Operators of waterworks and heating plants need to shut off DN80 lines in pits and plant rooms that nobody visits daily. They want a flanged gate valve with an electric actuator, opened and closed from a remote panel. It is always fully open or fully shut, stays where it is when the power fails, and can then be worked by hand. Someone standing beside it must see its position.

The panel has reversing contactors, fuses and an overcurrent relay, and needs a contact signal from each end of travel. Customers also want to put the actuator on their other multi-turn valves, which have F10 tops and 27 mm square drives. Parallel pipes limit the width; above the flanges there is free room along the pipe.

We expect to sell 2,000 a year for about ten years. We are a valve and actuator maker with foundries, machining, gear cutting, moulding, sheet-metal and finishing shops, and the usual suppliers of forgings, stampings, electrics, seals and standard parts.

| Need | Target or limit |
|---|---|
| Pipe flanges | EN 1092-2 PN16 DN80: rim 200 mm, eight 19 mm holes on 160; raised face 133 × 3 to GOST 33259 |
| Face to face | 180 ± 2 mm |
| Open passage | 80 mm, full bore |
| Pressure | 16 bar from either side; tests: shell 24, seat 17.6 bar |
| Travel | 5 minutes at most; one opening and one closing back to back |
| Actuator joint | ISO 5211 F10: four M10 on 102 mm, register 70 |
| Torque for other valves | 80 Nm |
| Hand force to shut this valve | 50 N at most |
| Room | 450 mm above pipe axis, 115 mm to either side |
| Mass | 30 kg at most |
| Supply | 380 V three-phase, M20 cable entry |
| Surroundings | IP67, −28 to 60 °C; water to 80 °C |
| Works cost | 1,000 dollars at most |

# The design

**What the water asks of the drive**

At 16 bar the water pushes the shut gate with π/4 × 80² × 1.6 = 8.0 kN. Sliding it under that push takes about 4 kN. Squeezing a rubber-covered gate home takes more: I estimate 13 kN and 50 Nm at the stem, still to be tested. The other valves need 80 Nm, so I rate the actuator at 100 Nm.

**A rubber wedge on a stem that stays down**

A metal-faced wedge needs fitted seats and a recess in the floor, where grit collects. I cover a ductile-iron core with 3 mm of EPDM, which suits hot water. It closes on two seats sloped at 5° and is squeezed 0.6 mm on each. A sole 10 mm thick closes on the floor of the waterway. It touches 2.5 mm before the stop and should be tight over the last 1.5 mm.

A rising stem would travel 85 mm up through a hollow output shaft, into the space wanted for the limit switches, and would carry dirt through its seals. So the stem only turns. Its Tr20×4 left-hand thread moves a bronze nut in the wedge, and rails in the body stop the wedge from turning. The nut is 24 mm long, six turns, so 13 kN bears at about 20 MPa. The stem is stainless 420; at its thinnest loaded section, 15.3 mm, the same thrust gives 71 MPa.

A 30 mm collar takes the thrust: upward into a bronze seal bush, the gland and two M12 screws, downward through a bronze ring into the bonnet. Three O-rings seal the stem, each squeezed 20%.

**Keeping the shell shut**

Body, bonnet and gland are sand-cast ductile iron, and the top flange is turned from ductile-iron bar; all four are epoxy-coated. Casting suits the cored waterway and needs only faces, bores and holes cut. The bonnet seats iron on iron, and its moulded gasket is squeezed from 4 to 3 mm in a groove. Water on the gasket's area, about 8,000 mm², gives 12.8 kN at 16 bar. With the closing thrust, each of the four M10 screws carries 6.5 kN, or about 110 MPa. Poured polyurethane covers their heads.

**Fitting a motor between parallel pipes**

A 180 W, 1,400 rpm motor is 94 mm long. In line with the worm, whose bearing ends 47 mm from the pipe's centre plane, it would reach at least 141 mm against the 115 allowed. Standing on top, it would raise the height from 402 to 496 mm against 450. I lay it beside the worm, parallel to it, and join them with spur gears at the rear. The length this costs runs along the pipe, where there is room.

**Turning slowly and holding still**

The spur gears give 68/47 × (55/25)² = 7.0 and a single-start worm 40, together 280:1. The output turns at 5 rpm and the wedge moves 20 mm a minute. A plain spur or planetary train would need a brake to hold its position; the worm's lead angle of 4.8° should do it without one, which a trial under vibration must show.

At 100 Nm the wheel's teeth carry 100/0.04 = 2.5 kN. A cylindrical wheel would touch the worm only at points, so the wheel is throated and bears on lines, at an estimated 450 MPa. It is aluminium bronze against a hardened, polished worm. Angular-contact bearings take the thrust.

**One actuator, two kinds of stem**

A 27 mm square on the stem itself would need 36 mm bar where the collar needs only 30. A separate steel adapter carries the square, and a 6 × 6 × 28 key drives the stem. The key bears about 100 MPa at 50 Nm and twice that at the rating. The adapter is 46 mm long and the socket only 24 deep, so an 18 mm spacer makes up the height. The socket has eight points, so a square may also stand at 45° to the bolts.

**Knowing where the wedge is**

Between its limits the output makes 20.5 turns. Two moulded gear stages of 125:17 reduce this to 137° at a camshaft. Four cams, each locked by its own set screw, work two limit switches and two signal switches. A dial on the same shaft shows through a window. The counter gears are acetal, moulded complete, which costs less than cutting them in metal. Their centres stand 0.1 mm wide to let them grow when warm.

**Working it without power**

A flat ring key turns a shaft geared 1:1 to the worm. A hex key in a socket would reach about 120 mm at the rear against the 115 allowed, so the shaft ends in a 10 mm hexagon that stands 5 mm out of its port, under a rubber cap. At 50 Nm and an assumed efficiency of 0.42, the key needs 50/(40 × 0.42) = 3 Nm, or 27 N at 110 mm. A clutch would isolate the key from the motor, but the cost aim argues against it.

**A light, sealed casing**

In iron the spacer alone would weigh 1.2 kg instead of 0.46, and the casing would grow in the same proportion. With 30 kg allowed, both are aluminium. Ten years at 2,000 a year pays for dies, so housing, covers, terminal box and deck are pressure die-cast, with draft, even walls and stock on the joint faces. Flat NBR gaskets, cut on steel-rule dies, are squeezed from 1 to 0.8 mm. Shafts are turned, spur gears hobbed and sheet parts laser-cut. Motor, bearings, bushes, switches, terminals, O-rings and fasteners are bought.

**Order of assembly**

1. Press the seal bush into the gland. Build thrust ring, stem, seals, gland and top flange onto the bonnet, with the four flange bolts already hanging in the top flange.
2. Screw the wedge onto the stem, lower all into the body, tighten and pour the sealant.
3. Put the worm's front bearing into the housing, then the output shaft with its wheel. Screw the worm in through the wheel, and secure it with shim and circlip.
4. Add motor, spur gears, grease, gear cover and deck; then counter, switches, terminal box, wiring and top cover.
5. Fit key, adapter and spacer, set the actuator on, and run the flange bolts up into it.

**Check against the brief**

- Pipe flanges and face to face: met, rim 200, eight 19 mm holes on 160, face 133 × 3; length 180 mm.
- Open passage: to be tested, as there is no margin. At the open limit the wedge has risen 82.5 mm and its sole, 42.5 mm below centre when shut, stands level with the top of the bore. The cam must be set with care, and its trip point raised before release; 2.5 mm remain to the stop.
- Pressure: to be tested. The shut limit trips 1 mm before the stop, which leaves 0.5 mm of the tight range for setting error. Ten turns of the key move the wedge 1 mm, so it can be set that finely.
- Travel: met, 81.5/20 = 4.1 minutes of 5. Opening and closing take 8.2, so the motor is bought for a short-time duty of ten minutes. Such ratings usually hold to 40 °C, so its maker must confirm it for 60.
- Actuator joint: met on this valve, four M10 on 102 mm and register 70. Housing and valve top both have a recess, and the spacer centres them; other valves with a recessed top need a loose ring there, still to be drawn.
- Torque: rated 100 Nm, to be tested. It needs worm friction below about 0.15, while holding needs more than about 0.08, so the grease matters. The wheel's wear at 450 MPa has to be worked out.
- Hand force: 27 N estimated, to be tested. A full stroke takes about 820 turns.
- Room: met with the key in its clip, 402 mm high of 450, 105 to the rear and 100 to the front of 115. Not yet met in hand working. The hexagon ends 102 mm out, so drawing off the cap, 12.5 mm deep, takes 102 + 12.5 = 114.5 mm, and putting on the key, 7.3 mm thick over its ball, takes 102 + 7.3 = 109.3. Resting on the port's rim, 97 mm out, the key leaves 115 − 97 − 7.3 = 10.7 mm for fingers outside it. A finger is thicker, so port and hexagon must move inward; whether a hand can turn the key must then be tried.
- Mass: met, 26.8 kg of 30.
- Supply and entry: met, 380 V three-phase motor, M20×1.5.
- Signals: met, one contact for each end.
- Visible position: not yet met. The dial has only an arrow; marks for open and shut must be added.
- Surroundings: to be tested.
- Works cost: not costed. Die-cast casings, moulded counter gears and the absence of torque switches and clutch serve it. The worm wheel works against it: our hobbing machine feeds only straight through, so its teeth are milled, at an estimated 246 dollars against 25 from a gear works. Before release all must be costed, with the wheel bought there.

Two savings need discipline from the user. Without torque switches, a stall could reach about 300 Nm and 80 kN, so the panel's relay must trip at once; stem, key and worm wheel may be damaged. Nor is the shell shown to stay shut, as 80/2 = 40 kN on each M12 screw is about its whole preload. Torque switches must be added, unless the buyer confirms a relay that fast. Without a clutch, the motor would spin a key on the hexagon at 200 rpm, so the supply must be locked off before the cap comes off. As the panel may start the motor when power returns, a switch must be added at the key's port before release, to cut the supply to both contactors before a key can engage; its sealing to IP67 and its cost have to be worked out. The model doesn't have this switch yet. Stem seals can be changed only with the line drained.

design.py (build123d, millimetres) builds the pieces and their assembly, and ends with product, the parts list, where each made piece names the folder of its shop programs. Its other words: bodies: what moves as one, the first standing still; joins: how the copies of a body hold; joints: a tree, each at 0 in the pose drawn; after: joints that move first; flexible: thin and springy; stops: copies that meet at the end of a range; couples: gears, screws, belts and cables; followers: pushed along until they touch; order: each copy with the way it comes from, and how far; show: about six seconds of the product at work; stands: false if it is held, hung or bolted down; mounted: what a wall, door or bench holds; along: threaded on before the wire is fixed; yearly: how many are made in a year; spec: the ratings, loads, sizes and flows of such a product; harnesses: wires and cables with their ends, holds and runs, cut to length; fills: oil, gas, sand, potting or vacuum in a vessel, not drawn. Part 1 of 3:

FILE: design.py
"""DN80 PN16 resilient-wedge gate valve with a 100 Nm, 5 rpm multi-turn electric actuator."""
from collections import namedtuple
from math import acos, atan, copysign, cos, degrees, hypot, pi, radians, sin, tan

from build123d import *


UP = (Align.CENTER, Align.CENTER, Align.MIN)
DOWN = (Align.CENTER, Align.CENTER, Align.MAX)
CUT, CLIP = Mode.SUBTRACT, Mode.INTERSECT
PITCH = {3: 0.5, 4: 0.7, 10: 1.5, 12: 1.75, 20: 1.5}
Tapped = namedtuple("Tapped", "size depth places")


def polar(r, angle):
    return r * cos(radians(angle)), r * sin(radians(angle))


def bolt_circle(d, count, start=0):
    return [polar(d / 2, start + 360 * k / count) for k in range(count)]


def corners(x, y):
    return [(x, y), (-x, y), (-x, -y), (x, -y)]


def mirrored(half):
    """A whole outline from its upper half."""
    return half + [(x, -y) for x, y in reversed(half)]


def land(d, z0, z1, start=0, end=0):
    """A length of one diameter in a turned outline, with chamfers (negative in a bore)."""
    return [(d - 2 * start, z0)] * bool(start) + [(d, z0 + abs(start)), (d, z1 - abs(end))] + [(d - 2 * end, z1)] * bool(end)


# Heights above the floor
AXIS, NECK_TOP, GLAND_TOP, VALVE_TOP, MOUNT = 100, 277, 296, 320, 338

# Body, about the middle of the bore; flanges drilled to EN 1092-2 PN16 DN80, raised face to GOST 33259, length to EN 558 series 14
BORE, PIPE_D, LENGTH = 80, 92, 180
FLANGE_D, FLANGE_T, FACE_D, FACE_H = 200, 20, 133, 3
FLANGE_HOLES, FLANGE_HOLE_D = bolt_circle(160, 8, 22.5), 19
JOINT, JOINT_T, LUG_R = 108, 10, 13
BONNET_SCREWS = Tapped(10, 16.5, corners(31.5, 63))
# Barrel sections: height, half width at the ends and in the middle, half length, corner radius
CHAMBER, CHAMBER_Y = [(-45, 22, 27), (-15, 24.5, 29.5), (12, 27, 32.5), (40, 29.5, 35), (70, 30, 35.5), (JOINT - 2, 30, 35.5)], 58
ROOM = (25, 29.5, 52, 5)
SEAT_HALF, SEAT_ANGLE, SEAT_TOP = 17, 5, 50
SEAT_FLOOR = [(20, -32.5), (ROOM[2], -12.5)]
RAIL_W, RAIL_Y = 10, 44
GASKET_EDGE, GASKET_W, GASKET_H, GASKET_GROOVE = (31.5, 36.5, 58.5, 12.5), 3, 4, (4.2, 3)  # the bonnet seats iron on iron

# Bonnet, gland, top flange and spacer; valve top and actuator base to ISO 5211 F10
BONNET_Z = AXIS + JOINT
BONNET_H, BOSS_H, PLUG_D, SCREW_SEAT = NECK_TOP - BONNET_Z, 22, 20, 11
DOME = [(8, 29.5, 33.5, 58, 7), (22, 28, 32.5, 56, 7), (43, 24.5, 29, 47, 7), (53, 22.5, 26.5, 37, 7), (59, 20, 24, 25, 7)]
NECK_R, NECK_END_R, NECK_REACH = 28.5, 14, 36
NECK_SCREWS, NECK_SCREW_HOLE = Tapped(12, 21, [(0, 38), (0, -38)]), 13  # class 8.8 at 80 Nm; blind, clear of the water
COLLAR_D, COLLAR_T, THRUST_T, THRUST_BORE, NECK_SEAT, NECK_BORE = 30, 8, 3, 20.2, 9, 21
PILOT_D, SLEEVE_D, NECK_REBATE = 36, 25, (40, 3)  # the seal bush centres the gland in the neck, inside the O-ring
PRESS, SHRINK, RUN = 0.04, 0.03, 0.05  # fits, on the diameter
PLAY = 0.3  # end play of shafts
GLAND_H, GLAND_SEAT = GLAND_TOP - NECK_TOP, 2 * THRUST_T + COLLAR_T + PLAY - NECK_SEAT
GLAND_SPIGOT, GLAND_SPIGOT_H = 32, 18
F10_D, F10_HOLES, F10_HOLE_D, F10_REGISTER, F10_DEPTH = 125, bolt_circle(102, 4, 45), 12, 70, 3
TOP_FLANGE_T, SPACER_T, SPACER_BORE, HEAD_ROOM = VALVE_TOP - GLAND_TOP, MOUNT - VALVE_TOP, 58, (19, 16)
DRAIN_W = 4  # lets a leak out from under the spacer
TOP_FLANGE = (land(F10_D, 0, TOP_FLANGE_T, 1, 0.5),
              land(GLAND_SPIGOT, 0, TOP_FLANGE_T - F10_DEPTH, -0.5) + land(F10_REGISTER, TOP_FLANGE_T - F10_DEPTH, TOP_FLANGE_T, 0, -0.3))
SPACER = (land(F10_REGISTER - 0.1, -2.5, 0, 0.5) + land(F10_D, 0, SPACER_T, 0.5, 0.5) + land(F10_REGISTER - 0.1, SPACER_T, SPACER_T + 2.5, 0, 0.5),
          land(SPACER_BORE, -2.5, SPACER_T + 2.5))
THRUST_RING = (land(COLLAR_D, 0, THRUST_T), land(THRUST_BORE, 0, THRUST_T))

# Wedge, nut and stem; the thread is Tr20x4 left-hand
STROKE, LIFT = 85, 20
RUBBER_T, SQUEEZE, SOLE_T, SOLE_SQUEEZE = 3, 0.6, 10, 2.5  # the thick sole is tight over the last 1.5 of the stroke
WEDGE_TOP, WEDGE_HEAD, STEM_HOLE, CORE_HOLE = 75, (19, 22), 22, 26
NUT_SIZE, NUT_Z = (30, 30, 24), 42
NUT_POCKET = (NUT_SIZE[1] + 0.1, NUT_SIZE[2] + RUN)
STEM_D, STEM_LEAD, STEM_ROOT, STEM_THREAD, STEM_Z = 20, 4, 15.5, 110, AXIS + NUT_Z
NUT_BORE, NUT_ROOT, THREAD_PLAY = STEM_D - STEM_LEAD, STEM_D + 0.5, 0.15
COLLAR_Z = NECK_TOP - NECK_SEAT + THRUST_T - STEM_Z
STEM_GROOVES = [(16, COLLAR_Z + 19 + 7 * k, 3.3) for k in range(3)]
STEM_RELIEF = (STEM_ROOT - 0.2, STEM_THREAD + 3, 6)
STEM_END_D, STEM_SHOULDER, STEM_L = 18, VALVE_TOP - 2 - STEM_Z, VALVE_TOP + 30 - STEM_Z
Keyway = namedtuple("Keyway", "width height length z floor hub")  # DIN 6885; floor and hub from the axis
STEM_KEY = Keyway(6, 6, 28, STEM_SHOULDER + 15.5, 5.5, 11.8)
STEM = (land(STEM_D - 0.1, 0, COLLAR_Z, 2.5) + land(COLLAR_D, COLLAR_Z, COLLAR_Z + COLLAR_T, 0.5, 0.5)
        + land(STEM_D - 0.1, COLLAR_Z + COLLAR_T, STEM_SHOULDER) + land(STEM_END_D - 0.04, STEM_SHOULDER, STEM_L, 0, 1))
BUSH_FOOT, BUSH_THRUST, BUSH_TOP = 0.5 - NECK_SEAT, GLAND_SEAT - THRUST_T, GLAND_H + GLAND_SPIGOT_H
SEAL_BUSH = ([(PILOT_D - 1.4, BUSH_FOOT)] + land(PILOT_D - RUN, BUSH_FOOT + 2, GLAND_SEAT, 0, 0.3) + land(SLEEVE_D + PRESS, GLAND_SEAT, BUSH_TOP, 0, 0.5),
             land(COLLAR_D + 1, BUSH_FOOT, BUSH_THRUST, -0.5) + [(STEM_D + 1.4, BUSH_THRUST)] + land(STEM_D, BUSH_THRUST + 2, BUSH_TOP))
SQUARE, ADAPTER_D, ADAPTER_L, SQUARE_L = 27, 36, 46, 24
ADAPTER = (land(ADAPTER_D, 0, ADAPTER_L, 0, 1), land(STEM_END_D, 0, ADAPTER_L))

# Actuator housing, about the output's axis on the mounting face
LEFT, RIGHT, FRONT, REAR, PAD_H, RIM, SHAFT_H = -102, 65, -57, 60, 10, 114, 60
WALL, DRAFT, LUG = 3.5, 0.6, 4
RIM_FRONT, FLOOR, SUMP = FRONT + 2, PAD_H + WALL, 4.5
PAD = (67.5, 55)
LOBE = [(133, 29), (121, 44), (83, SHAFT_H - PAD_H)]
COVER_SCREWS = Tapped(4, 10.5, [(x, y) for y in (-47.5, 52.5) for x in (-95, -32.5, 58)])
BASE_HOLES = Tapped(10, 20.5, F10_HOLES)
STUDS = Tapped(10, 13, [(-20, 44), (20, 44)])
GROOVES, GROOVE_W, GROOVE_DEPTH = [-47 + 11 * k for k in range(9)], 6.5, 3  # between the cooling ribs
GEAR_WALL, GEAR_FLOOR, GEAR_FACE, MOTOR_SEAT, PARTITION = 46, 52, 65, 49, 43
GEAR_CASE = mirrored(LOBE + [(RIGHT, LOBE[-1][1]), (43, 42), (-71, 42), (-87, 28)])
GEAR_SCREWS = Tapped(4, 10, mirrored([(118.5, 38.5), (5, 36.5), (-68, 36.5)]))
GEAR_DOWELS, DOWEL_D, DOWEL_L, DOWEL_DEPTH = [(57, -42), (-45, 36.5)], 4, 10, 6
HUB_TOP, HUB_BORE, RECESS, DECK_Z, DECK_T = 30, 55, 4, 83, 4
DECK_SCREWS = Tapped(4, 10, [(20, -46), (25, 41), (-79, 26), (-79, -26)])
DECK_DOWELS = [(-20, -46), (-76, 0)]
LEAD_WAY = (42, 56, -21, -7)  # window for the motor's leads
SEAL_T, SEAL_GAP = 1, 0.8  # flat gaskets, free as drawn and squeezed between their milled faces

# Gearing, 280:1 from 1400 rpm
MODULE, MOTOR_TEETH, FIRST_TEETH, PINION_TEETH, WHEEL_TEETH, BACKLASH = 1, 47, 68, 25, 55, 0.08
WORM_MODULE, WORM_TEETH, WORM_D, WORM_THREAD = 2, 40, 24, 36
WORM_LEAD = pi * WORM_MODULE  # at 4.8 degrees it locks itself
WORM_TIP, WORM_ROOT = WORM_D + 2 * WORM_MODULE, WORM_D - 2.5 * WORM_MODULE
WORM_X = -(WORM_D + WORM_MODULE * WORM_TEETH) / 2
LAY_X = WORM_X + MODULE * (PINION_TEETH + WHEEL_TEETH) / 2
HAND_X = LAY_X + MODULE * (PINION_TEETH + WHEEL_TEETH) / 2
MOTOR_X = HAND_X + MODULE * (MOTOR_TEETH + FIRST_TEETH) / 2
BEARING_BORE, BEARING_D, BEARING_W, WORM_SHOULDER = 15, 35, 11, 36
SNUG = 0.01  # k6 in the rear bearing, g6 in the front one, which the worm slides into; m6 on the dowels
SHIM_T = 0.5  # picked to leave the two angular-contact bearings, face to face, 0.05 to 0.1 of end play
CLIP_GROOVE = (37, WORM_SHOULDER + BEARING_W + SHIM_T, 1.6)  # DIN 472: diameter, start, width
MOTOR_D, MOTOR_L, MOTOR_FLANGE_T, MOTOR_HOLES = 70, 94, 4, corners(35, 22)
MOTOR_SCREWS = Tapped(4, 10, [(MOTOR_X + x, y) for x, y in MOTOR_HOLES])
Bush = namedtuple("Bush", "bore d length flange_d flange_t")
GEAR_BUSH, HAND_BUSH = Bush(8, 12, 8, 16, 2), Bush(12, 16, 10, 20, 2)
LOWER_BUSH, UPPER_BUSH = Bush(50, HUB_BORE, 30, 65, 2.5), Bush(25, 28, 11.5, 35, 1.5)  # ISO 3547

# Spur gears: three planes from the housing outward; each bore has two flats. The first wheel and its pinion run free on the hand shaft,
# whose own wheel meshes with the layshaft as the worm's does: one turn of the key is one of the worm
SEAT_D, SEAT_FLATS, FIRST_SEAT, FIRST_FLATS, SLIP = 12, (5, -5), 20, (9, -9), 0.04
WORM_FLATS = [x - copysign(SLIP / 2, x) for x in SEAT_FLATS]
PLANE_A = GEAR_FLOOR + GEAR_BUSH.flange_t + PLAY
FIRST_W, WHEEL_W, PINION_W = 7, 8, 9
LAY_SINK = 0.6  # the first wheel passes over the layshaft's bush
PLANE_B = PLANE_A + WHEEL_W
PLANE_C, GEAR_END = PLANE_B + PINION_W, PLANE_B + WHEEL_W + PINION_W
PINION_TIP = MODULE * (PINION_TEETH + 2)
HAND_END, HAND_SEAL, KEY_AF, KEY_T, HEX_L = 102, 84, 10, 6, 7  # the hexagon stands out of the port, for a flat key
FIRST_PINION = (land(FIRST_SEAT + PRESS, PLANE_A, PLANE_A + FIRST_W, 0.4) + land(PINION_TIP, PLANE_A + FIRST_W, PLANE_B + WHEEL_W),
                land(GEAR_BUSH.d, PLANE_A, PLANE_B + WHEEL_W, -0.3))
HAND_SEAT = PLANE_B + WHEEL_W + 0.1
HAND_SHAFT = (land(GEAR_BUSH.bore - RUN, GEAR_WALL, HAND_SEAT, 0.5) + land(SEAT_D + PRESS, HAND_SEAT, GEAR_END, 0.4)
              + land(HAND_BUSH.bore - RUN, GEAR_END, HAND_END, 0, 0.5))
HAND_GROOVE = (9.6, HAND_SEAL, 2)
LAYSHAFT = (land(GEAR_BUSH.bore - RUN, GEAR_WALL, PLANE_A - LAY_SINK, 0.5) + land(9, PLANE_A - LAY_SINK, PLANE_B)
            + land(SEAT_D + PRESS, PLANE_B, PLANE_B + WHEEL_W, 0.4)
            + land(PINION_TIP, PLANE_B + WHEEL_W, GEAR_END) + land(GEAR_BUSH.bore - RUN, GEAR_END, GEAR_END + 7.5, 0, 0.5))
WORM = (land(BEARING_BORE - SNUG, -WORM_SHOULDER - BEARING_W, -WORM_SHOULDER, 0.5) + land(WORM_ROOT - 0.4, -WORM_SHOULDER, -WORM_THREAD / 2 - 3)
        + land(WORM_TIP, -WORM_THREAD / 2, WORM_THREAD / 2) + land(WORM_ROOT - 0.4, WORM_THREAD / 2 + 3, WORM_SHOULDER)
        + land(BEARING_BORE + SNUG, WORM_SHOULDER, GEAR_FLOOR - 3) + land(BEARING_BORE - 0.6, GEAR_FLOOR - 2, PLANE_C) + land(SEAT_D - SLIP, PLANE_C, GEAR_END + 3.5, 0, 0.4))
WORM_GROOVE = (8, GEAR_END + 0.65, 1.1)  # DIN 6799
GEAR_LID, GEAR_LID_T, GEAR_ROOF, PORT_TOP, PORT_D, CAP_D, CAP_DEPTH, CAP_H = GEAR_FACE + SEAL_GAP, 7, 89, 97, 34, 24, 5, 8
COVER_BOSS = GEAR_END + PLAY + GEAR_BUSH.flange_t

# Output shaft and worm wheel
WHEEL_Z, WHEEL_TOP, WHEEL_FACE, WHEEL_HUB, WHEEL_BORE = 38, SHAFT_H + 9, 18, 52, 35
WHEEL_D, THROAT_R = 85, WORM_D / 2 - WORM_MODULE
WHEEL_HOLE = land(WHEEL_BORE, WHEEL_Z, WHEEL_TOP, -0.8)
OUTPUT_Z, OUTPUT_COLLAR, OUTPUT_SHOULDER, OUTPUT_TOP = 3, HUB_TOP + LOWER_BUSH.flange_t, 74, 88
SOCKET_PILOT, SOCKET_DEPTH, RELIEF_D, RELIEF_W = 29, 24, 39, 6  # the socket's points run out into the relief
OUTPUT_KEY = Keyway(10, 8, 28, (WHEEL_Z + WHEEL_TOP) / 2, 12.5, 20.8)
OUTPUT_GROOVES = [(46, 9, 3.3), (33, WHEEL_TOP + 0.85, 1.6)]  # O-ring; DIN 471
PIVOT_HOLE, PIVOT_L, PIVOT_FLAT = 5, 4.5, 1.8
PIVOT_D = PIVOT_HOLE - 0.03
OUTPUT = (land(LOWER_BUSH.bore - 0.08, OUTPUT_Z, OUTPUT_COLLAR, 1) + land(58, OUTPUT_COLLAR, WHEEL_Z) + land(WHEEL_BORE - 0.04, WHEEL_Z, OUTPUT_SHOULDER, 0, 0.5)
          + land(UPPER_BUSH.bore - 0.08, OUTPUT_SHOULDER, OUTPUT_TOP, 0, 1) + land(PIVOT_D, OUTPUT_TOP, OUTPUT_TOP + PIVOT_L, 0, 0.4))
DECK_BOSS = OUTPUT_SHOULDER + PLAY + UPPER_BUSH.flange_t

# Turn counter, 54:1, and limit switches
FINE_MODULE, FINE_PINION, FINE_WHEEL, FINE_W, FINE_BACKLASH, GRIP = 0.6, 17, 125, 3, 0.1, 0.1
COUNTER_X = -FINE_MODULE * (FINE_PINION + FINE_WHEEL) / 2 - 0.1  # room for the acetal to grow when warm
COUNTER_Z, CAM_WHEEL_Z, PLATE_Z, PLATE_T, BRIDGE_T = 89, 93.5, 98.5, 3, 0.8
POSTS = Tapped(4, 8, [(33, 33), (-77, 36), (-77, -36), (31, -36)])
SWITCH_SIZE, SWITCH_HOLES, PLUNGER_X, PLUNGER_H = (27.8, 15.9, 10.3), [(-11.1, -5.15), (11.1, 5.15)], -9.1, 2.8  # V3 microswitch
SWITCH_HOLE_D, SWITCH_TABS, TAB_L = 3.1, {"NC": 5.5, "NO": 0, "COM": -5.5}, 7
TIES, TIE_REACH, TIE_TAB, TIE_H = [(0, -37), (-68, 2.5)], 9, 2, 4.5
TIE_SCREWS = [(x, y + TIE_REACH) for x, y in TIES]
PLUNGER_R, PRETRAVEL, PRESSED, PLUNGER_TRAVEL = 1.4, 1.2, 1.9, 2.2  # it trips after 0.8 to 1.6; the cam's crest presses it further
CAMSHAFT_D, CAM_R, CAM_H = 8, 7.5, 10
CAM_LOBE, CAM_DWELL, CAM_RAMP = 22, 6, 35  # crest radius, half its angle, slope of the ramps: 0.4 of plunger for each 1 of wedge
RAMP_FOOT = CAM_LOBE * cos(radians(CAM_RAMP))
TRIPS = [STROKE - 2.5, 1, STROKE - 3.5, 1.5]  # lift of the wedge at which each cam is set to trip its switch, while running toward that end
LAG = PLAY + THREAD_PLAY + 0.1  # by which the closing wedge trails its cams: play of collar, thread and drive
SWITCH_Z = PLATE_Z + PLATE_T
BRIDGE_Z = SWITCH_Z + 4 * SWITCH_SIZE[2]
SWITCH_AT = (PLUNGER_X, CAM_LOBE - PRESSED + PLUNGER_H + SWITCH_SIZE[1] / 2)
SWITCH_SCREWS = [(SWITCH_AT[0] - x, SWITCH_AT[1] - y) for x, y in SWITCH_HOLES]
DIAL_Z, DIAL_H = BRIDGE_Z + BRIDGE_T + 1.5, 6
CAMSHAFT = land(PIVOT_D, CAM_WHEEL_Z, SWITCH_Z, 0.4) + land(CAMSHAFT_D, SWITCH_Z, BRIDGE_Z - 0.6, 0.3, 0.3) + land(PIVOT_D, BRIDGE_Z - 0.6, DIAL_Z + DIAL_H - 2, 0, 0.4)
CAMSHAFT_FLATS = [(CAM_WHEEL_Z, PLATE_Z - 0.5), (DIAL_Z, CAMSHAFT[-1][1])]

# Top cover and window, about the cover's joint face
COVER_Z, COVER_H, COVER_LUG, COVER_WALL = RIM + SEAL_GAP, 42, 8, 3
WINDOW_D, WINDOW_RIM, WINDOW_T, WINDOW_Z, WINDOW_GROOVE = 28, 38, 2, 0.15, (31, 36.2, 1.4)
BEZEL_D, BEZEL_H, BEZEL_BORE, BEZEL_SEAT = 54, 7, 33, 3.5
BEZEL_SCREWS = Tapped(3, 5.5, bolt_circle(46, 4))

# Key clip, about the key's axis, and rating plate
KEY_Z, CLIP_T, CURL_R, CURL_ANGLE, CURL_W, CLIP_W, CLIP_NECK, CLIP_H, CLIP_R = 69, 1, 3.6, 300, 97, 76, 8.5, 37, 6
DETENT_X, DETENT_D = -42, 4
RATING_PLATE, RATING_AT = (62, 37, 0.5), (-12.5, 90.5)

# Terminal box, about the middle of its back
BOX_W, BOX_H, BOX_DEPTH, BOX_FLOOR = REAR - RIM_FRONT, 112, 29, 3
BOX_SCREWS = Tapped(4, 10.5, [(x, y) for y in (24, -34) for x in (-34, 34)])
WIRE_HOLE, WIRE_HOLE_D = (0, 34), 14
BOX_GASKET, BOX_RECESS = (-55.5, 55.5, -54, 46, 8), (-55.8, 55.8, -54.3, 46.3, 8)
LID_SCREWS, LID_H, LID_LUG, LID_SLOPE = Tapped(4, 11, corners(BOX_W / 2 - 5.5, BOX_H / 2 - 5.5)), 12, 5.5, (22, 3.5)
ENTRY, ENTRY_SEAT = Tapped(20, 6, [(-20, 15)]), BOX_W / 2 - 0.7  # M20x1.5
STRIP_AT, STRIP_SIZE, STRIP_PITCH, STRIP_ENTRY, BOSS_TOP = (-4, -1), (74, 17, 14), 8, 5, 13  # the field cable runs in below the strip
STRIP_SCREWS = Tapped(3, 7, [(STRIP_AT[0] + x, STRIP_AT[1]) for x in (-28, 28)])
EARTH_SCREWS = Tapped(4, 8.5, [(43, 15), (0, -41)])  # one for the motor, one for the supply

REAR_SIDE = Plane((0, 0, SHAFT_H), x_dir=(1, 0, 0), z_dir=(0, 1, 0))
FRONT_SIDE = Plane.XZ.offset(-FRONT)
LEFT_SIDE = Plane((LEFT, (RIM_FRONT + REAR) / 2, PAD_H + BOX_H / 2), x_dir=(0, -1, 0), z_dir=(-1, 0, 0))
UNDERSIDE = Plane((0, 0, 0), x_dir=(1, 0, 0), z_dir=(0, 0, -1))


# Features that many pieces share

def level(z):
    return Plane.XY.offset(z)


def turned(outside, inside=()):
    """A round solid from its outside and its bore, each as (diameter, z) from the bottom up."""
    inside = inside or [(0, outside[0][1]), (0, outside[-1][1])]
    with BuildPart() as part:
        with BuildSketch(Plane.XZ):
            Polygon(*[(d / 2, z) for d, z in [*outside, *reversed(inside)]], align=None)
        revolve(axis=Axis.Z)
    return part.part


def ring(d, bore, height):
    return turned(land(d, 0, height), land(bore, 0, height))


def groove(root, z, width):
    add(Pos(Z=z - width / 2) * ring(root + 8, root, width), mode=CUT)


def drill(face, places, d, depth):
    with Locations(face), Locations(*places):
        Cylinder(d / 2, depth, align=DOWN, mode=CUT)


def tap_drill(holes):
    return round(holes.size - PITCH[holes.size], 1), holes.depth + 2 * PITCH[holes.size]


def tap(face, holes):
    drill(face, holes.places, holes.size, holes.depth)
    drill(face, holes.places, *tap_drill(holes))


def drafted(outline, face, height, draft=DRAFT, mode=Mode.ADD):
    """Extrudes an outline from a face; it narrows on its way by the draft."""
    prism = Solid.extrude(outline.face(), (0, 0, abs(height)))
    if draft:
        prism = prism.draft(prism.faces().filter_by(Axis.Z, reverse=True), Plane.XY, draft)
    add(face * (prism if height > 0 else prism.mirror(Plane.XY)), mode=mode)


def bosses(face, places, r, height, draft=2, mode=Mode.ADD):
    """Round bosses with the radius r at their top."""
    with Locations(face), Locations(*places):
        Cone(r + height * tan(radians(draft)), r, height, align=UP, mode=mode)


def panel(x0, x1, y0, y1, r):
    with BuildSketch() as sketch:
        with Locations(((x0 + x1) / 2, (y0 + y1) / 2)):
            RectangleRounded(x1 - x0, y1 - y0, r)
    return sketch.sketch


def rounded(points, r):
    with BuildSketch() as sketch:
        Polygon(*points, align=None)
        fillet(sketch.vertices(), r)
    return sketch.sketch


def barrel(end, middle, half, r=0):
    """A rounded rectangle whose long sides bulge."""
    with BuildSketch() as sketch:
        with BuildLine():
            for s in (1, -1):
                ThreePointArc((s * end, -s * half), (s * middle, 0), (s * end, s * half))
                Line((s * end, s * half), (-s * end, s * half))
        make_face()
        if r:
            fillet(sketch.vertices(), r)
    return sketch.sketch


def barrels(rows, ruled=False, mode=Mode.ADD):
    loft([(level(z) * barrel(*row)).face() for z, *row in rows], ruled=ruled, mode=mode)


def thread_groove(root, crest, pitch_d, lead, angle, starts, left=False):
    """Cuts a trapezoidal thread, one turn from each start."""
    past = crest + (0.4 if crest > root else -0.4)
    half = [(d / 2, (lead / 2 + THREAD_PLAY + way * abs(d - pitch_d) * tan(radians(angle / 2))) / 2) for d, way in ((root, -1), (past, 1))]
    with BuildPart() as turn:
        with BuildLine():
            Helix(lead, lead, pitch_d / 2, lefthand=left)
        with BuildSketch(Plane.XZ):
            Polygon(*mirrored(half), align=None)
        sweep(is_frenet=True)
    for z in starts:
        add(Pos(Z=z) * turn.part, mode=CUT)


def keyway(key, mode=CUT):
    with BuildSketch(Plane.YZ.offset(key.floor)) as slot:
        with Locations((0, key.z)):
            SlotOverall(key.length, key.width, rotation=90)
    extrude(slot.sketch, key.height, mode=mode)


def teeth(module, count, backlash):
    """Involute teeth of 20 degrees, one of them on +X."""
    pitch_r, pressure = module * count / 2, radians(20)
    flank = []
    for r in (pitch_r - 1.25 * module, pitch_r, pitch_r + module):
        roll = acos(min(pitch_r * cos(pressure) / r, 1))
        flank.append((r, degrees((pi * module / 2 - backlash) / (2 * pitch_r) + tan(pressure) - pressure - tan(roll) + roll)))
    (root, foot), _, (tip, top) = flank
    with BuildLine() as tooth:
        ThreePointArc(*[polar(r, -a) for r, a in flank])
        CenterArc((0, 0), tip, -top, 2 * top)
        ThreePointArc(*[polar(r, a) for r, a in reversed(flank)])
        CenterArc((0, 0), root, foot, 360 / count - 2 * foot)
    return Face(Wire([edge.rotate(Axis.Z, 360 * k / count) for k in range(count) for edge in tooth.edges()]))


def flatted(d, *flats):
    """A circle with flats at these distances along X."""
    with BuildSketch() as sketch:
        Circle(d / 2)
        with Locations(*[(x + (d if x > 0 else -d) / 2, 0) for x in flats]):
            Rectangle(d, d, mode=CUT)
    return sketch.sketch


def mill_flats(z0, z1, *flats):
    with Locations(*[(x + (3 if x > 0 else -3), 0, z0) for x in flats]):
        Box(6, 14, z1 - z0, align=UP, mode=CUT)


# Valve

def joint_outline():
    """The flange between body and bonnet."""
    x, y = BONNET_SCREWS.places[0]
    return barrel(x + LUG_R - 2, 49.5, y + LUG_R, LUG_R)


def neck_outline(inset=0):
    """The two-bolt diamond of neck and gland."""
    lean = 90 - degrees(acos((NECK_R - NECK_END_R) / NECK_REACH))
    (a, b), (c, d) = polar(NECK_R - inset, lean), polar(NECK_END_R - inset, lean)
    with BuildSketch() as sketch:
        Polygon(*mirrored([(a, b), (c, NECK_REACH + d), (-c, NECK_REACH + d), (-a, b)]), align=None)
        Circle(NECK_R - inset)
        with Locations((0, NECK_REACH), (0, -NECK_REACH)):
            Circle(NECK_END_R - inset)
    return sketch.sketch


def gasket_band(width):
    """A band inward from the outer wall of the gasket's groove, which the pressure holds the gasket against."""
    edge = barrel(*GASKET_EDGE).wire()
    return Face(edge, [edge.offset_2d(-width)])


def seat_half(z):
    return SEAT_HALF + (z + BORE / 2) * tan(radians(SEAT_ANGLE))


def body_outside(stock=0):
    end, lean = LENGTH / 2, 110 * tan(radians(1))
    front, back = end - FACE_H, end - FLANGE_T
    x, y = BONNET_SCREWS.places[0]
    lug = rounded([(10, 0), *corners(8.5, y + 8.5)[:2], (-10, 0), *corners(8.5, y + 8.5)[2:]], 8)
    with BuildPart() as part:
        with BuildSketch():  # the flange thins away from the parting
            Polygon((back, 110), (back - lean, 0), (back, -110), (front - lean, -110), (front, 0), (front - lean, 110), align=None)
        extrude(amount=110, both=True)
        add(Plane.YZ * turned(land(FLANGE_D, 0, end)), mode=CLIP)
        fillet(part.edges().filter_by(GeomType.LINE, reverse=True), 2)
        add(Plane.YZ * turned(land(PIPE_D, 0, front - 2) + [(FACE_D + 2 * FACE_H + 4, front - 2), (FACE_D - 2 * stock, end + stock)]))
        fillet([e for e in part.edges().filter_by_position(Axis.X, back - 2, back) if e.bounding_box().diagonal < 1.5 * PIPE_D and hypot(*tuple(e @ 0.5)[1:]) < PIPE_D / 2 + 1], 5)
        mirror(about=Plane.YZ)
        with BuildPart() as chamber:
            barrels([(*row, CHAMBER_Y + 1) for row in CHAMBER])
            with BuildSketch(Plane.YZ) as side:
                Polygon(*[(y, z) for z, y in mirrored([(-38, 20), (-15, CHAMBER_Y), (JOINT, CHAMBER_Y)])], align=None)
                fillet(side.vertices().group_by(Axis.Y)[1], 8)
            extrude(amount=50, both=True, mode=CLIP)
            fillet([e for e in chamber.edges() if abs((e @ 0.5).X) > 15 and abs((e @ 0.5).Y) > 25], 5)
        fillet([e for e in part.edges() if abs((p := e @ 0.5).X) < 36 and p.Z > -40 and abs(hypot(p.Y, p.Z) - PIPE_D / 2) < 0.01], 5)
        with BuildPart(mode=Mode.PRIVATE) as flange:
            extrude(level(JOINT + stock) * joint_outline(), -JOINT_T - stock - 1.5)
            with BuildSketch(Plane.YZ):  # draft on the underside
                Polygon((0, JOINT - JOINT_T - 1.5), (75, JOINT - JOINT_T), (75, 120), (-75, 120), (-75, JOINT - JOINT_T), align=None)
            extrude(amount=60, both=True, mode=CLIP)
            fillet([e for e in flange.edges() if e.bounding_box().max.Z < JOINT - 5 and e.bounding_box().size.Y + abs(e.center().Y) > 1], 2.5)
        add(flange.part)
        fillet(part.edges(Select.NEW), 3)
        with BuildPart():  # the lugs run on to the parting
            with BuildSketch(level(JOINT - 22)):
                with Locations((x, 0), (-x, 0)):
                    add(lug)
            lugs = extrude(amount=20)
            fillet(lugs.edges().group_by(Axis.Z)[0], 3.5)
        fillet(part.edges(Select.NEW), 1.8)
    return part.part


def body_room(prints=0):
    """Waterway, seats and chamber, with the two guide rails."""
    with BuildPart() as part:
        with BuildSketch(Plane.YZ):
            Polygon(*[(y, z) for z, y in mirrored([(z, y) for y, z in SEAT_FLOOR] + [(SEAT_TOP, ROOM[2])])], align=None)
        extrude(amount=40, both=True)
        with BuildSketch(Plane.XZ):
            Polygon(*[(x, z) for z, x in mirrored([(z, seat_half(z)) for z in (-BORE / 2, SEAT_TOP)])], align=None)
        extrude(amount=60, both=True, mode=CLIP)
        extrude(level(SEAT_TOP) * barrel(*ROOM), JOINT - SEAT_TOP + prints)
        with Locations((0, RAIL_Y + 10, 0), (0, -RAIL_Y - 10, 0)):
            Box(RAIL_W, 20, 2 * (JOINT - 3), mode=CUT)
        Cylinder(BORE / 2, LENGTH + 2 * prints, rotation=(0, 90, 0))
    return part.part


def make_body():
    with BuildPart() as part:
        add(body_outside())
        add(body_room(), mode=CUT)
        for side in (Plane.YZ, -Plane.YZ):
            drill(side.offset(LENGTH / 2), FLANGE_HOLES, FLANGE_HOLE_D, FLANGE_T + 3)
        tap(level(JOINT), BONNET_SCREWS)
        extrude(level(JOINT) * gasket_band(GASKET_GROOVE[0]), GASKET_GROOVE[1], dir=(0, 0, -1), mode=CUT)
    return part.part


def gasket(outline, opening, holes, thickness=SEAL_T):
    with BuildPart() as part:
        with BuildSketch():
            add(outline)
            add(opening, mode=CUT)
            for d, places in holes:
                with Locations(*places):
                    Circle(d / 2, mode=CUT)
        extrude(amount=thickness)
    return part.part


def make_bonnet_gasket():
    with BuildPart() as part:
        extrude(gasket_band(GASKET_W), GASKET_H / 2, both=True)
        fillet(part.edges().filter_by(Plane.XY), 1.3)
    return part.part


def bonnet_outside(stock=0):
    with BuildPart() as part:
        barrels(DOME)
        with BuildPart():  # ribs from the neck's ends down to the flange
            for side in (1, -1):
                loft([Pos(0, side * y, z) * Face(Wire.make_circle(11)) for y, z in ((51, 8), (49, 22), (43.5, 34), (36, 46))])
        fillet(part.edges(Select.NEW), 4)
        drafted(neck_outline(), level(34), BONNET_H - 34 + stock, 1.2)
        fillet(part.edges(Select.NEW), 3)
        with BuildPart() as flange:
            drafted(joint_outline(), level(-stock), JOINT_T + stock, 1.5)
            fillet(flange.edges().group_by(Axis.Z)[-1], 2)
        fillet(part.edges(Select.NEW), 2)
        bosses(level(BOSS_H), BONNET_SCREWS.places, PLUG_D / 2 + 2, 40, -2, CUT)
        with BuildPart() as lugs:
            bosses(level(1), BONNET_SCREWS.places, LUG_R - 0.8, BOSS_H - 1, 1.2)
            fillet(lugs.edges().group_by(Axis.Z)[-1], 1.2)
        fillet(part.edges(Select.NEW).filter_by_position(Axis.Z, JOINT_T - 0.01, JOINT_T + 0.01), 1.2)
    return part.part


def bonnet_room(stock=0, prints=0):
    roof = AXIS + WEDGE_TOP + STROKE - BONNET_Z  # stops the open wedge
    rows = [(-stock, *ROOM), (22, 25, 28, 48, 5), (41, 21.5, 24, 29.5, 3), (roof, 20.5, 22, 23, 3)]
    with BuildPart() as part:
        barrels([(-prints, *[size - 1 for size in ROOM])] * bool(prints) + rows, ruled=True)
    return part.part


def make_bonnet():
    with BuildPart() as part:
        add(bonnet_outside())
        add(bonnet_room(), mode=CUT)
        drill(level(BOSS_H), BONNET_SCREWS.places, 11, BOSS_H)
        drill(level(BOSS_H), BONNET_SCREWS.places, PLUG_D, BOSS_H - SCREW_SEAT)
        drill(level(BONNET_H), [(0, 0)], NECK_BORE, 30)
        drill(level(BONNET_H), [(0, 0)], PILOT_D, NECK_SEAT)
        drill(level(BONNET_H), [(0, 0)], *NECK_REBATE)
        tap(level(BONNET_H), NECK_SCREWS)
    return part.part


def make_screw_seal():
    """Sealant poured over the head of a bonnet screw."""
    return turned(land(PLUG_D, 0, BOSS_H - SCREW_SEAT), [(16, 0), (16, 10), (0, 10), (0, BOSS_H - SCREW_SEAT)])


def gland_casting(stock=0):
    with BuildPart() as part:
        drafted(neck_outline(0.7), level(-stock), 7.5 + stock, 1.5)
        fillet(part.edges().group_by(Axis.Z)[-1], 1)
        bosses(level(0), [(0, 0)], 21, GLAND_H + stock, 1.5)
        drafted(panel(-13, 13, -49, 49, 12.9), level(0), GLAND_H + stock, 1.5)
        add(turned([(GLAND_SPIGOT + 2.5 * stock, GLAND_H), (GLAND_SPIGOT + 2 * stock, GLAND_H + GLAND_SPIGOT_H + stock)]))
    return part.part


def make_gland():
    with BuildPart() as part:
        add(gland_casting())
        add(Pos(Z=GLAND_H) * ring(40, GLAND_SPIGOT - 0.1, GLAND_SPIGOT_H), mode=CUT)
        drill(UNDERSIDE, [(0, 0)], SLEEVE_D, BUSH_TOP)
        drill(UNDERSIDE, [(0, 0)], PILOT_D + 0.5, GLAND_SEAT)
        drill(UNDERSIDE, NECK_SCREWS.places, NECK_SCREW_HOLE, GLAND_H)
    return part.part


def make_seal_bush():
    # Takes the closing thrust and the stem's O-rings, and keeps the water off the gland
    return turned(*SEAL_BUSH)


def make_top_flange():
    with BuildPart() as part:
        add(turned(*TOP_FLANGE))
        drill(level(TOP_FLANGE_T), F10_HOLES, F10_HOLE_D, TOP_FLANGE_T)
        drill(level(TOP_FLANGE_T), NECK_SCREWS.places, NECK_SCREW_HOLE, TOP_FLANGE_T)
        drill(level(TOP_FLANGE_T), NECK_SCREWS.places, *HEAD_ROOM)
        with Locations((*NECK_SCREWS.places[0], TOP_FLANGE_T)):
            Box(DRAIN_W, F10_D / 2, F10_DEPTH, align=(Align.CENTER, Align.MIN, Align.MAX), mode=CUT)
    return part.part


def make_spacer():
    with BuildPart() as part:
        add(turned(*SPACER))
        drill(level(SPACER_T), F10_HOLES, F10_HOLE_D, SPACER_T)
    return part.part


def make_thrust_ring():
    return turned(*THRUST_RING)


def wedge_form(inset):
    """The wedge at its stop, about the middle of the bore; it stands into the seats by the squeeze. With an inset, its core."""
    grow, sole, side = SQUEEZE - inset, SOLE_SQUEEZE - SOLE_T * bool(inset), ROOM[2] - 1.5 - inset
    (y0, z0), (y1, z1) = SEAT_FLOOR
    slope = (z1 - z0) / (y1 - y0)
    flank = [(z0 + (y - y0) * slope - sole * hypot(1, slope), y) for y in (y0, side)]
    top, band, head = WEDGE_TOP - inset, BORE / 2 + 6 - inset, WEDGE_HEAD[0] - inset * 2 / 3
    with BuildSketch() as outline:
        Polygon(*[(y, z) for z, y in mirrored(flank + [(20, side), (band - 4, 37 - inset), (top, WEDGE_HEAD[1] - inset)])], align=None)
        fillet(outline.vertices().filter_by_position(Axis.Y, 0, top), 8 - inset)
        Circle(BORE / 2 + sole)
    with BuildPart() as part:
        with BuildSketch(Plane.XZ):
            faces = [(z, seat_half(z) + grow) for z in (-BORE, band)]
            Polygon(*[(x, z) for z, x in mirrored(faces + [(band + 6, head), (top + 1, head)])], align=None)
        extrude(amount=60, both=True)
        Cylinder(head, BORE, rotation=(0, 0, 90), align=DOWN)  # keeps the wall round the stem's hole
        with BuildPart(mode=CLIP):
            for way in (30, -30):
                drafted(outline.sketch, Plane.YZ, way, inset / RUBBER_T)
    return part.part


def guide_grooves(inset):
    with BuildPart() as grooves:
        with Locations(*[(0, side * (RAIL_Y - 1.5 - inset * 2 / 3 + 15), 0) for side in (1, -1)]):
            Box(RAIL_W + 2 + inset * 4 / 3, 30, 80)
    return grooves.solids()


def nut_pocket(length, stock=0):
    with BuildPart() as part:
        with Locations((0, 0, NUT_Z + stock)):
            Box(length, *[size - 2 * stock for size in NUT_POCKET], align=UP)
    return part.part


def core_hole():
    return turned(land(CORE_HOLE, -55, WEDGE_TOP + 20))


def stem_holes():
    """Below and above the nut; the wedge swings on the play of the thread until the rails take the push of the flow."""
    return [turned([(STEM_HOLE + 1.5, -60), (STEM_HOLE, NUT_Z)]), turned([(STEM_HOLE, NUT_Z + NUT_POCKET[1]), (STEM_HOLE + 1.5, 100)])]


def make_wedge_core():
    with BuildPart() as part:
        add(wedge_form(RUBBER_T))
        add([core_hole(), nut_pocket(60), *guide_grooves(RUBBER_T)], mode=CUT)
    return part.part


def make_wedge_rubber():
    """Covers the core inside and out, and seals the nut into its pocket."""
    with BuildPart() as part:
        add(wedge_form(0))
        add([*stem_holes(), nut_pocket(NUT_SIZE[0]), *guide_grooves(0)], mode=CUT)
        add(make_wedge_core(), mode=CUT)
    return part.part


def make_stem_nut():
    with BuildPart() as part:
        Box(*NUT_SIZE, align=UP)
        drill(UNDERSIDE, [(0, 0)], NUT_BORE, NUT_SIZE[2])
        thread_groove(NUT_ROOT, NUT_BORE, STEM_D - STEM_LEAD / 2, STEM_LEAD, 30, range(-6, NUT_SIZE[2] + 2, STEM_LEAD), left=True)
    return part.part


def make_stem():
    with BuildPart() as part:
        add(turned(STEM))
        for size in [STEM_RELIEF, *STEM_GROOVES]:
            groove(*size)
        keyway(STEM_KEY)
        thread_groove(STEM_ROOT, STEM_D, STEM_D - STEM_LEAD / 2, STEM_LEAD, 30, range(-STEM_LEAD, STEM_THREAD, STEM_LEAD), left=True)
    return part.part


def make_adapter():
    with BuildPart() as part:
        add(turned(*ADAPTER))
        with BuildSketch(level(ADAPTER_L)):
            Circle(ADAPTER_D)
            Rectangle(SQUARE - 0.1, SQUARE - 0.1, 45, mode=CUT)
        extrude(amount=-SQUARE_L, mode=CUT)
        Box(STEM_KEY.hub, STEM_KEY.width, ADAPTER_L, align=(Align.MIN, Align.CENTER, Align.MIN), mode=CUT)
    return part.part


# Actuator casing

def lugged(outline, places, reach=LUG, r=2):
    """An outline that gives way to a lug round each screw."""
    with BuildSketch() as sketch:
        add(outline)
        with Locations(*places):
            Circle(reach, mode=CUT)
        fillet(sketch.vertices(), r)
    return sketch.sketch


def notched(inset, reach, r):
    """The top cover's outline, which gives way to its six screws."""
    x0, x1, y0, y1 = LEFT + inset, RIGHT - inset, RIM_FRONT + inset, REAR - inset
    with BuildSketch() as sketch:
        Polygon((x0, y0), (x1, y0), (x1, y1), (x0, y1), align=None)
        for x, y in COVER_SCREWS.places:
            add(panel(x - reach - 20 * (x < -90), x + reach + 20 * (x > 50), y - reach - 20 * (y < 0), y + reach + 20 * (y > 0), reach - 0.5), mode=CUT)
        fillet([v for v in sketch.vertices() if min(v.X - x0, x1 - v.X, v.Y - y0, y1 - v.Y) < 0.01], r)
    return sketch.sketch


def rim_opening():
    return notched(3, LUG, 1.5)


def gear_case(inset):
    """The outline of gear case and motor lobe, drawn in."""
    with BuildSketch() as sketch:
        Polygon(*GEAR_CASE, align=None)
        offset(amount=-inset, kind=Kind.INTERSECTION)
    return sketch.sketch


def gear_opening():
    return lugged(gear_case(5), GEAR_SCREWS.places + GEAR_DOWELS)


def motor_flange(room=0):
    with BuildSketch() as sketch:
        RectangleRounded(81 + 2 * room, 55 + 2 * room, 5.5 + room)
    return sketch.sketch


def housing_outside(stock=0):
    top = SHAFT_H + LOBE[-1][1]
    with BuildPart() as part:
        with BuildSketch(REAR_SIDE.offset(FRONT)) as outline:
            Polygon(*mirrored(LOBE + [(LEFT - stock, LOBE[-1][1])]), align=None)
            fillet(outline.vertices().filter_by_position(Axis.X, 0, 200), 2)
        extrude(amount=REAR - FRONT)
        drafted(panel(LEFT - 2, RIGHT, RIM_FRONT, REAR, 1), level(top), RIM - top + stock)
        split(bisect_by=Plane.YZ.offset(LEFT - stock))
        drafted(panel(-PAD[0], PAD[0], -PAD[1], PAD[1], 3), level(PAD_H), -PAD_H - stock, 1.5)
        drafted(rounded(GEAR_CASE, 2), REAR_SIDE.offset(REAR), GEAR_FACE - REAR + stock, 2)
        with BuildPart(mode=CUT):
            with BuildSketch(Plane.YZ.offset(70)):
                with Locations(*[(y, SHAFT_H) for y in GROOVES]):
                    Polygon(*[(y, z) for z, y in mirrored([(-60, GROOVE_W / 2), (0, GROOVE_W / 2 - 1), (60, GROOVE_W / 2)])], align=None)
            extrude(amount=70)
            extrude(REAR_SIDE * gear_case(GROOVE_DEPTH), 60, both=True, mode=CUT)
    return part.part


def housing_rear_room(stock=0):
    # Gear case, motor room and the cored seats of the worm's bearings
    x, seat = PARTITION + 4.5, -WORM_SHOULDER - BEARING_W + 0.5
    ribs = [(127.7, 18.5), (116.5, 18.5), (116.5, 25.5), (128.5, 25.5), (121.5, 34.3), (114.3, 34.3), (114.3, 39.5), (83, 44.5)]
    below = [(68, 44.5), (66, 36), (x, 36), (x, 26), (54.5, 26), (54.5, 18), (x, 18)]
    above = [(66, 44.5), (62, 38.7), (53, 36.7), (x, 26), (54.5, 26), (54.5, 18), (x, 18)]
    motor_room = rounded(ribs + below + [(u, -v) for u, v in reversed(ribs + above)], 2)
    with BuildPart() as part:
        drafted(gear_opening(), REAR_SIDE.offset(GEAR_FACE + stock), GEAR_FLOOR - GEAR_FACE - stock, 1)
        drafted(motor_room, REAR_SIDE.offset(GEAR_FLOOR), FRONT + WALL - GEAR_FLOOR)
        drafted(Pos(MOTOR_X, 0) * motor_flange(1), REAR_SIDE.offset(GEAR_FLOOR), MOTOR_SEAT - GEAR_FLOOR, 3)
        add(REAR_SIDE * Pos(WORM_X, 0) * turned([(BEARING_D - 1.7, seat), (BEARING_D - 1.5, -30), (BEARING_D - 1.1, 30), (BEARING_D - 0.6, GEAR_FLOOR)]))
        drafted(Pos(WORM_X, 0) * Rot(Z=90) * flatted(BEARING_D - 1.8, 14.5, -14.5), REAR_SIDE.offset(seat), FRONT + WALL - seat, 1.5)
    return part.part


def housing_top_room(stock=0):
    # Switch room and grease chamber
    floor, ledge, block = level(SUMP), DECK_Z - 1 - SUMP, BEARING_D / 2 + 3.1
    with BuildPart() as part:
        drafted(rim_opening(), level(RIM + stock), FLOOR - RIM - stock)
        drafted(panel(WALL - PAD[0], PAD[0], SUMP - PAD[1], PAD[1], 3), level(FLOOR), SUMP - FLOOR, 2)
        drafted(panel(-120, -82, -70, 70, 3), floor, ledge, mode=CUT)
        with BuildPart(mode=CUT):  # the back of the gear case
            drafted(panel(-100, 80, GEAR_WALL - 0.5, 70, 3), floor, RIM)
            extrude(REAR_SIDE * rounded([(-87, 60), (-86, -27), (-70, -40.5), (43, -40.5), (80, -53), (80, 60)], 2), 70, both=True, mode=CLIP)
        extrude(Plane.XZ * rounded([(PARTITION, 0), (80, 0), (80, 101.5), (53, 99.5), (PARTITION + 1, 84)], 2), 70, both=True, mode=CUT)
        for y0, y1 in ((-70, 1 - WORM_SHOULDER), (WORM_SHOULDER - 1, 70)):
            with BuildPart(mode=CUT):  # bearing blocks
                drafted(panel(-100, 0, y0, y1, 3), floor, RIM)
                extrude(REAR_SIDE * rounded([(WORM_X - block - 1, 80), (WORM_X - block, -block), (WORM_X + block, -block), (WORM_X + block + 1, 80)], block), 70, both=True, mode=CLIP)
        for x, y in DECK_SCREWS.places + DECK_DOWELS:  # ribs to the nearest wall
            drafted(panel(x - LUG - 15 * (x < -70), x + LUG, y - LUG - 15 * (y < -35), y + LUG + 15 * (y > 35), LUG - 0.5), level(DECK_Z), SUMP - DECK_Z, -DRAFT, CUT)
        for u, v in BOX_SCREWS.places[:2]:
            at = LEFT_SIDE.from_local_coords((u, v, 0))
            drafted(panel(-120, LEFT + 15, at.Y - LUG, at.Y + LUG, 3), level(at.Z + LUG), -20, -2, CUT)
        for x, z in STUDS.places:
            for back, above in ((-41.5, 9), (-36.5, 6.3)):  # the lower step passes under the worm wheel
                drafted(panel(x - 9.5 - 5 * (x < 0), x + 9.5, -70, back, 1.5), floor, z + above - SUMP, mode=CUT)
        bosses(floor, [(0, 0)], HUB_BORE / 2 + 4, HUB_TOP + stock - SUMP, mode=CUT)
        bosses(floor, [(0, 0)], F10_REGISTER / 2 + WALL, RECESS, mode=CUT)
        for angle in (45, 135):  # ribs from the hub to the bolts' bosses
            drafted(Rot(Z=angle) * panel(-50, 50, -2.5, 2.5, 1), floor, 15, 2, CUT)
        bosses(floor, F10_HOLES, 9.7, BASE_HOLES.depth + 8.5 - SUMP, mode=CUT)
        drafted(panel(25, 60, 37, 60, 1), floor, 22, mode=CUT)
        drafted(panel(*LEAD_WAY, 3), level(105), -20, 2)
        bosses(-level(RIM + stock), [(x, -y) for x, y in COVER_SCREWS.places], 1.2, 11)
    return part.part


def housing_front_room():
    # Cored leads for the studs
    with BuildPart() as part:
        bosses(-FRONT_SIDE, [(x, -z) for x, z in STUDS.places], 3.4, 15.5)
    return part.part


def housing_left_room(stock=0):
    # Cores out the wall behind the terminal box, inside the land of its gasket
    face = LEFT_SIDE.offset(stock)
    with BuildPart() as part:
        drafted(panel(-52, 52, -50.5, 12.5, 5), face, -16 - stock, 2)
        for u0, u1 in ((-52, -48.5), (48.5, 52)):
            drafted(panel(u0, u1, 0, 32, 1.5), face, -7 - stock, 2)
        bosses(LEFT_SIDE.offset(-16), BOX_SCREWS.places[2:], 5.8, 16 + stock, mode=CUT)
        bosses(-face, [(u, -v) for u, v in BOX_SCREWS.places[2:]], 1.2, 11)
    return part.part


def housing_under_room(stock=0):
    # Cores out all that stands on the floor, the register and the hub
    under = level(-stock)
    pockets = [(PARTITION + WALL, PAD[0] - WALL, -52, 52, 21.5), (-80, PAD[0] - WALL, 49.5, 56.5, 30),
               (WORM_X - 18, WORM_X + 18, -52, -38, 49), (WORM_X - 18, WORM_X + 18, 38, 52, 49), (-40, -28, -52, -40.5, 47.5), (24, 50, 40, 52, 21.5),
               *[(x - 6 - 5 * (x < 0), x + 6, -52, -40.5, z - 9) for x, z in STUDS.places]]
    with BuildPart() as part:
        for *sides, height in pockets:
            drafted(panel(*sides, 2), under, height + stock, 1)
        bosses(under, F10_HOLES, 9, 50, -1, CUT)
        bosses(under, F10_HOLES, 3.2, tap_drill(BASE_HOLES)[1] + stock, 1)
        add(REAR_SIDE * Pos(WORM_X, 0) * turned(land(BEARING_D + 6, -60, 60)), mode=CUT)
        extrude(REAR_SIDE.offset(48.5) * Rot(X=1) * gear_case(1.5), 20, dir=REAR_SIDE.z_dir, mode=CUT)
        add(turned([(F10_REGISTER - 1, -stock), (F10_REGISTER - 1.5, RECESS - 0.5), (HUB_BORE - 0.6, RECESS - 0.5), (HUB_BORE - 1.4, HUB_TOP + stock)]))
    return part.part


def make_housing():
    with BuildPart() as part:
        add(housing_outside())
        for room in (housing_top_room, housing_rear_room, housing_left_room, housing_front_room, housing_under_room):
            add(room(), mode=CUT)
        drill(UNDERSIDE, [(0, 0)], F10_REGISTER, RECESS)
        drill(UNDERSIDE, [(0, 0)], HUB_BORE, HUB_TOP)
        tap(UNDERSIDE, BASE_HOLES)
        tap(level(RIM), COVER_SCREWS)
        tap(level(DECK_Z), DECK_SCREWS)
        drill(level(DECK_Z), DECK_DOWELS, DOWEL_D, DOWEL_DEPTH)
        tap(REAR_SIDE.offset(GEAR_FACE), GEAR_SCREWS)
        drill(REAR_SIDE.offset(GEAR_FACE), GEAR_DOWELS, DOWEL_D, DOWEL_DEPTH)
        tap(REAR_SIDE.offset(MOTOR_SEAT), MOTOR_SCREWS)
        floor = REAR_SIDE.offset(GEAR_FLOOR)
        drill(floor, [(LAY_X, 0), (HAND_X, 0)], GEAR_BUSH.d, 9)
        drill(floor, [(LAY_X, 0)], GEAR_BUSH.flange_d + 1, LAY_SINK)
        drill(floor, [(WORM_X, 0)], BEARING_D, GEAR_FLOOR + WORM_SHOULDER + BEARING_W)
        drill(REAR_SIDE.offset(CLIP_GROOVE[1] + CLIP_GROOVE[2]), [(WORM_X, 0)], CLIP_GROOVE[0], CLIP_GROOVE[2])
        tap(FRONT_SIDE, STUDS)
        tap(LEFT_SIDE, BOX_SCREWS)
        drill(LEFT_SIDE, [WIRE_HOLE], WIRE_HOLE_D + 1, 6)
    return part.part


def make_top_gasket():
    return gasket(panel(LEFT, RIGHT, RIM_FRONT, REAR, 1), notched(3, 5.5, 1.5), [(4.5, COVER_SCREWS.places)])

def cover_casting(stock=0):
    with BuildPart() as part:
        drafted(panel(LEFT + 0.2, RIGHT - 0.2, RIM_FRONT + 0.2, REAR - 0.2, 1), level(-stock), COVER_LUG + stock, 1)
        drafted(notched(0.2, 7, 1.5), level(-stock), COVER_H + stock, 1)
        fillet(part.edges().group_by(Axis.Z)[-1], 0.7)
        with BuildPart(mode=CUT) as room:
            drafted(notched(COVER_WALL, 7 + COVER_WALL, 2.5), level(-stock), COVER_H - COVER_WALL + stock, 1.5)
            fillet(room.edges().group_by(Axis.Z)[-1], 1)
            bosses(-level(COVER_H), BEZEL_SCREWS.places, 3.5, 9, 3, CUT)
        bosses(level(COVER_H - COVER_WALL), [(0, 0)], WINDOW_D / 2, COVER_WALL, 5, CUT)
    return part.part


def make_top_cover():
    with BuildPart() as part:
        add(cover_casting())
        add(Pos(Z=COVER_H - WINDOW_GROOVE[2]) * ring(WINDOW_GROOVE[1], WINDOW_GROOVE[0], 2), mode=CUT)
        drill(level(COVER_LUG), COVER_SCREWS.places, 4.5, COVER_LUG)
        tap(level(COVER_H), BEZEL_SCREWS)
    return part.part


def make_window():
    d, top = BEZEL_BORE - 0.6, BEZEL_H - 0.5
    return turned([(WINDOW_RIM, 0), (WINDOW_RIM - 0.2, WINDOW_T), (d, WINDOW_T), (d - 0.5, top)],
                  [(WINDOW_D, 0), (WINDOW_D - 0.5, top - WINDOW_T), (0, top - WINDOW_T), (0, top)])


def make_bezel():
    with BuildPart() as part:
        with BuildSketch(Plane.XZ):
            with BuildLine():
                crown = RadiusArc((BEZEL_BORE / 2 + 1, BEZEL_H), (BEZEL_D / 2, 2.5), 16)
                Polyline(crown @ 1, (BEZEL_D / 2 + 0.1, 0), (WINDOW_RIM / 2 + 0.6, 0), (WINDOW_RIM / 2 + 0.5, WINDOW_Z + WINDOW_T),
                         (BEZEL_BORE / 2 + 0.2, WINDOW_Z + WINDOW_T), (BEZEL_BORE / 2, BEZEL_H), crown @ 0)
            make_face()
        revolve(axis=Axis.Z)
        for k, (x, y) in enumerate(BEZEL_SCREWS.places):
            drafted(Rot(Z=90 * k) * panel(hypot(x, y) - 3.2, 40, -3.2, 3.2, 3), level(BEZEL_SEAT), 5, -3, CUT)
        bosses(level(0), BEZEL_SCREWS.places, 1.7, BEZEL_SEAT, 2, CUT)
    return part.part


def make_gear_gasket():
    lugs = GEAR_SCREWS.places + GEAR_DOWELS
    return gasket(rounded(GEAR_CASE, 2), lugged(gear_case(5), lugs, 5.5), [(4.5, lugs)])
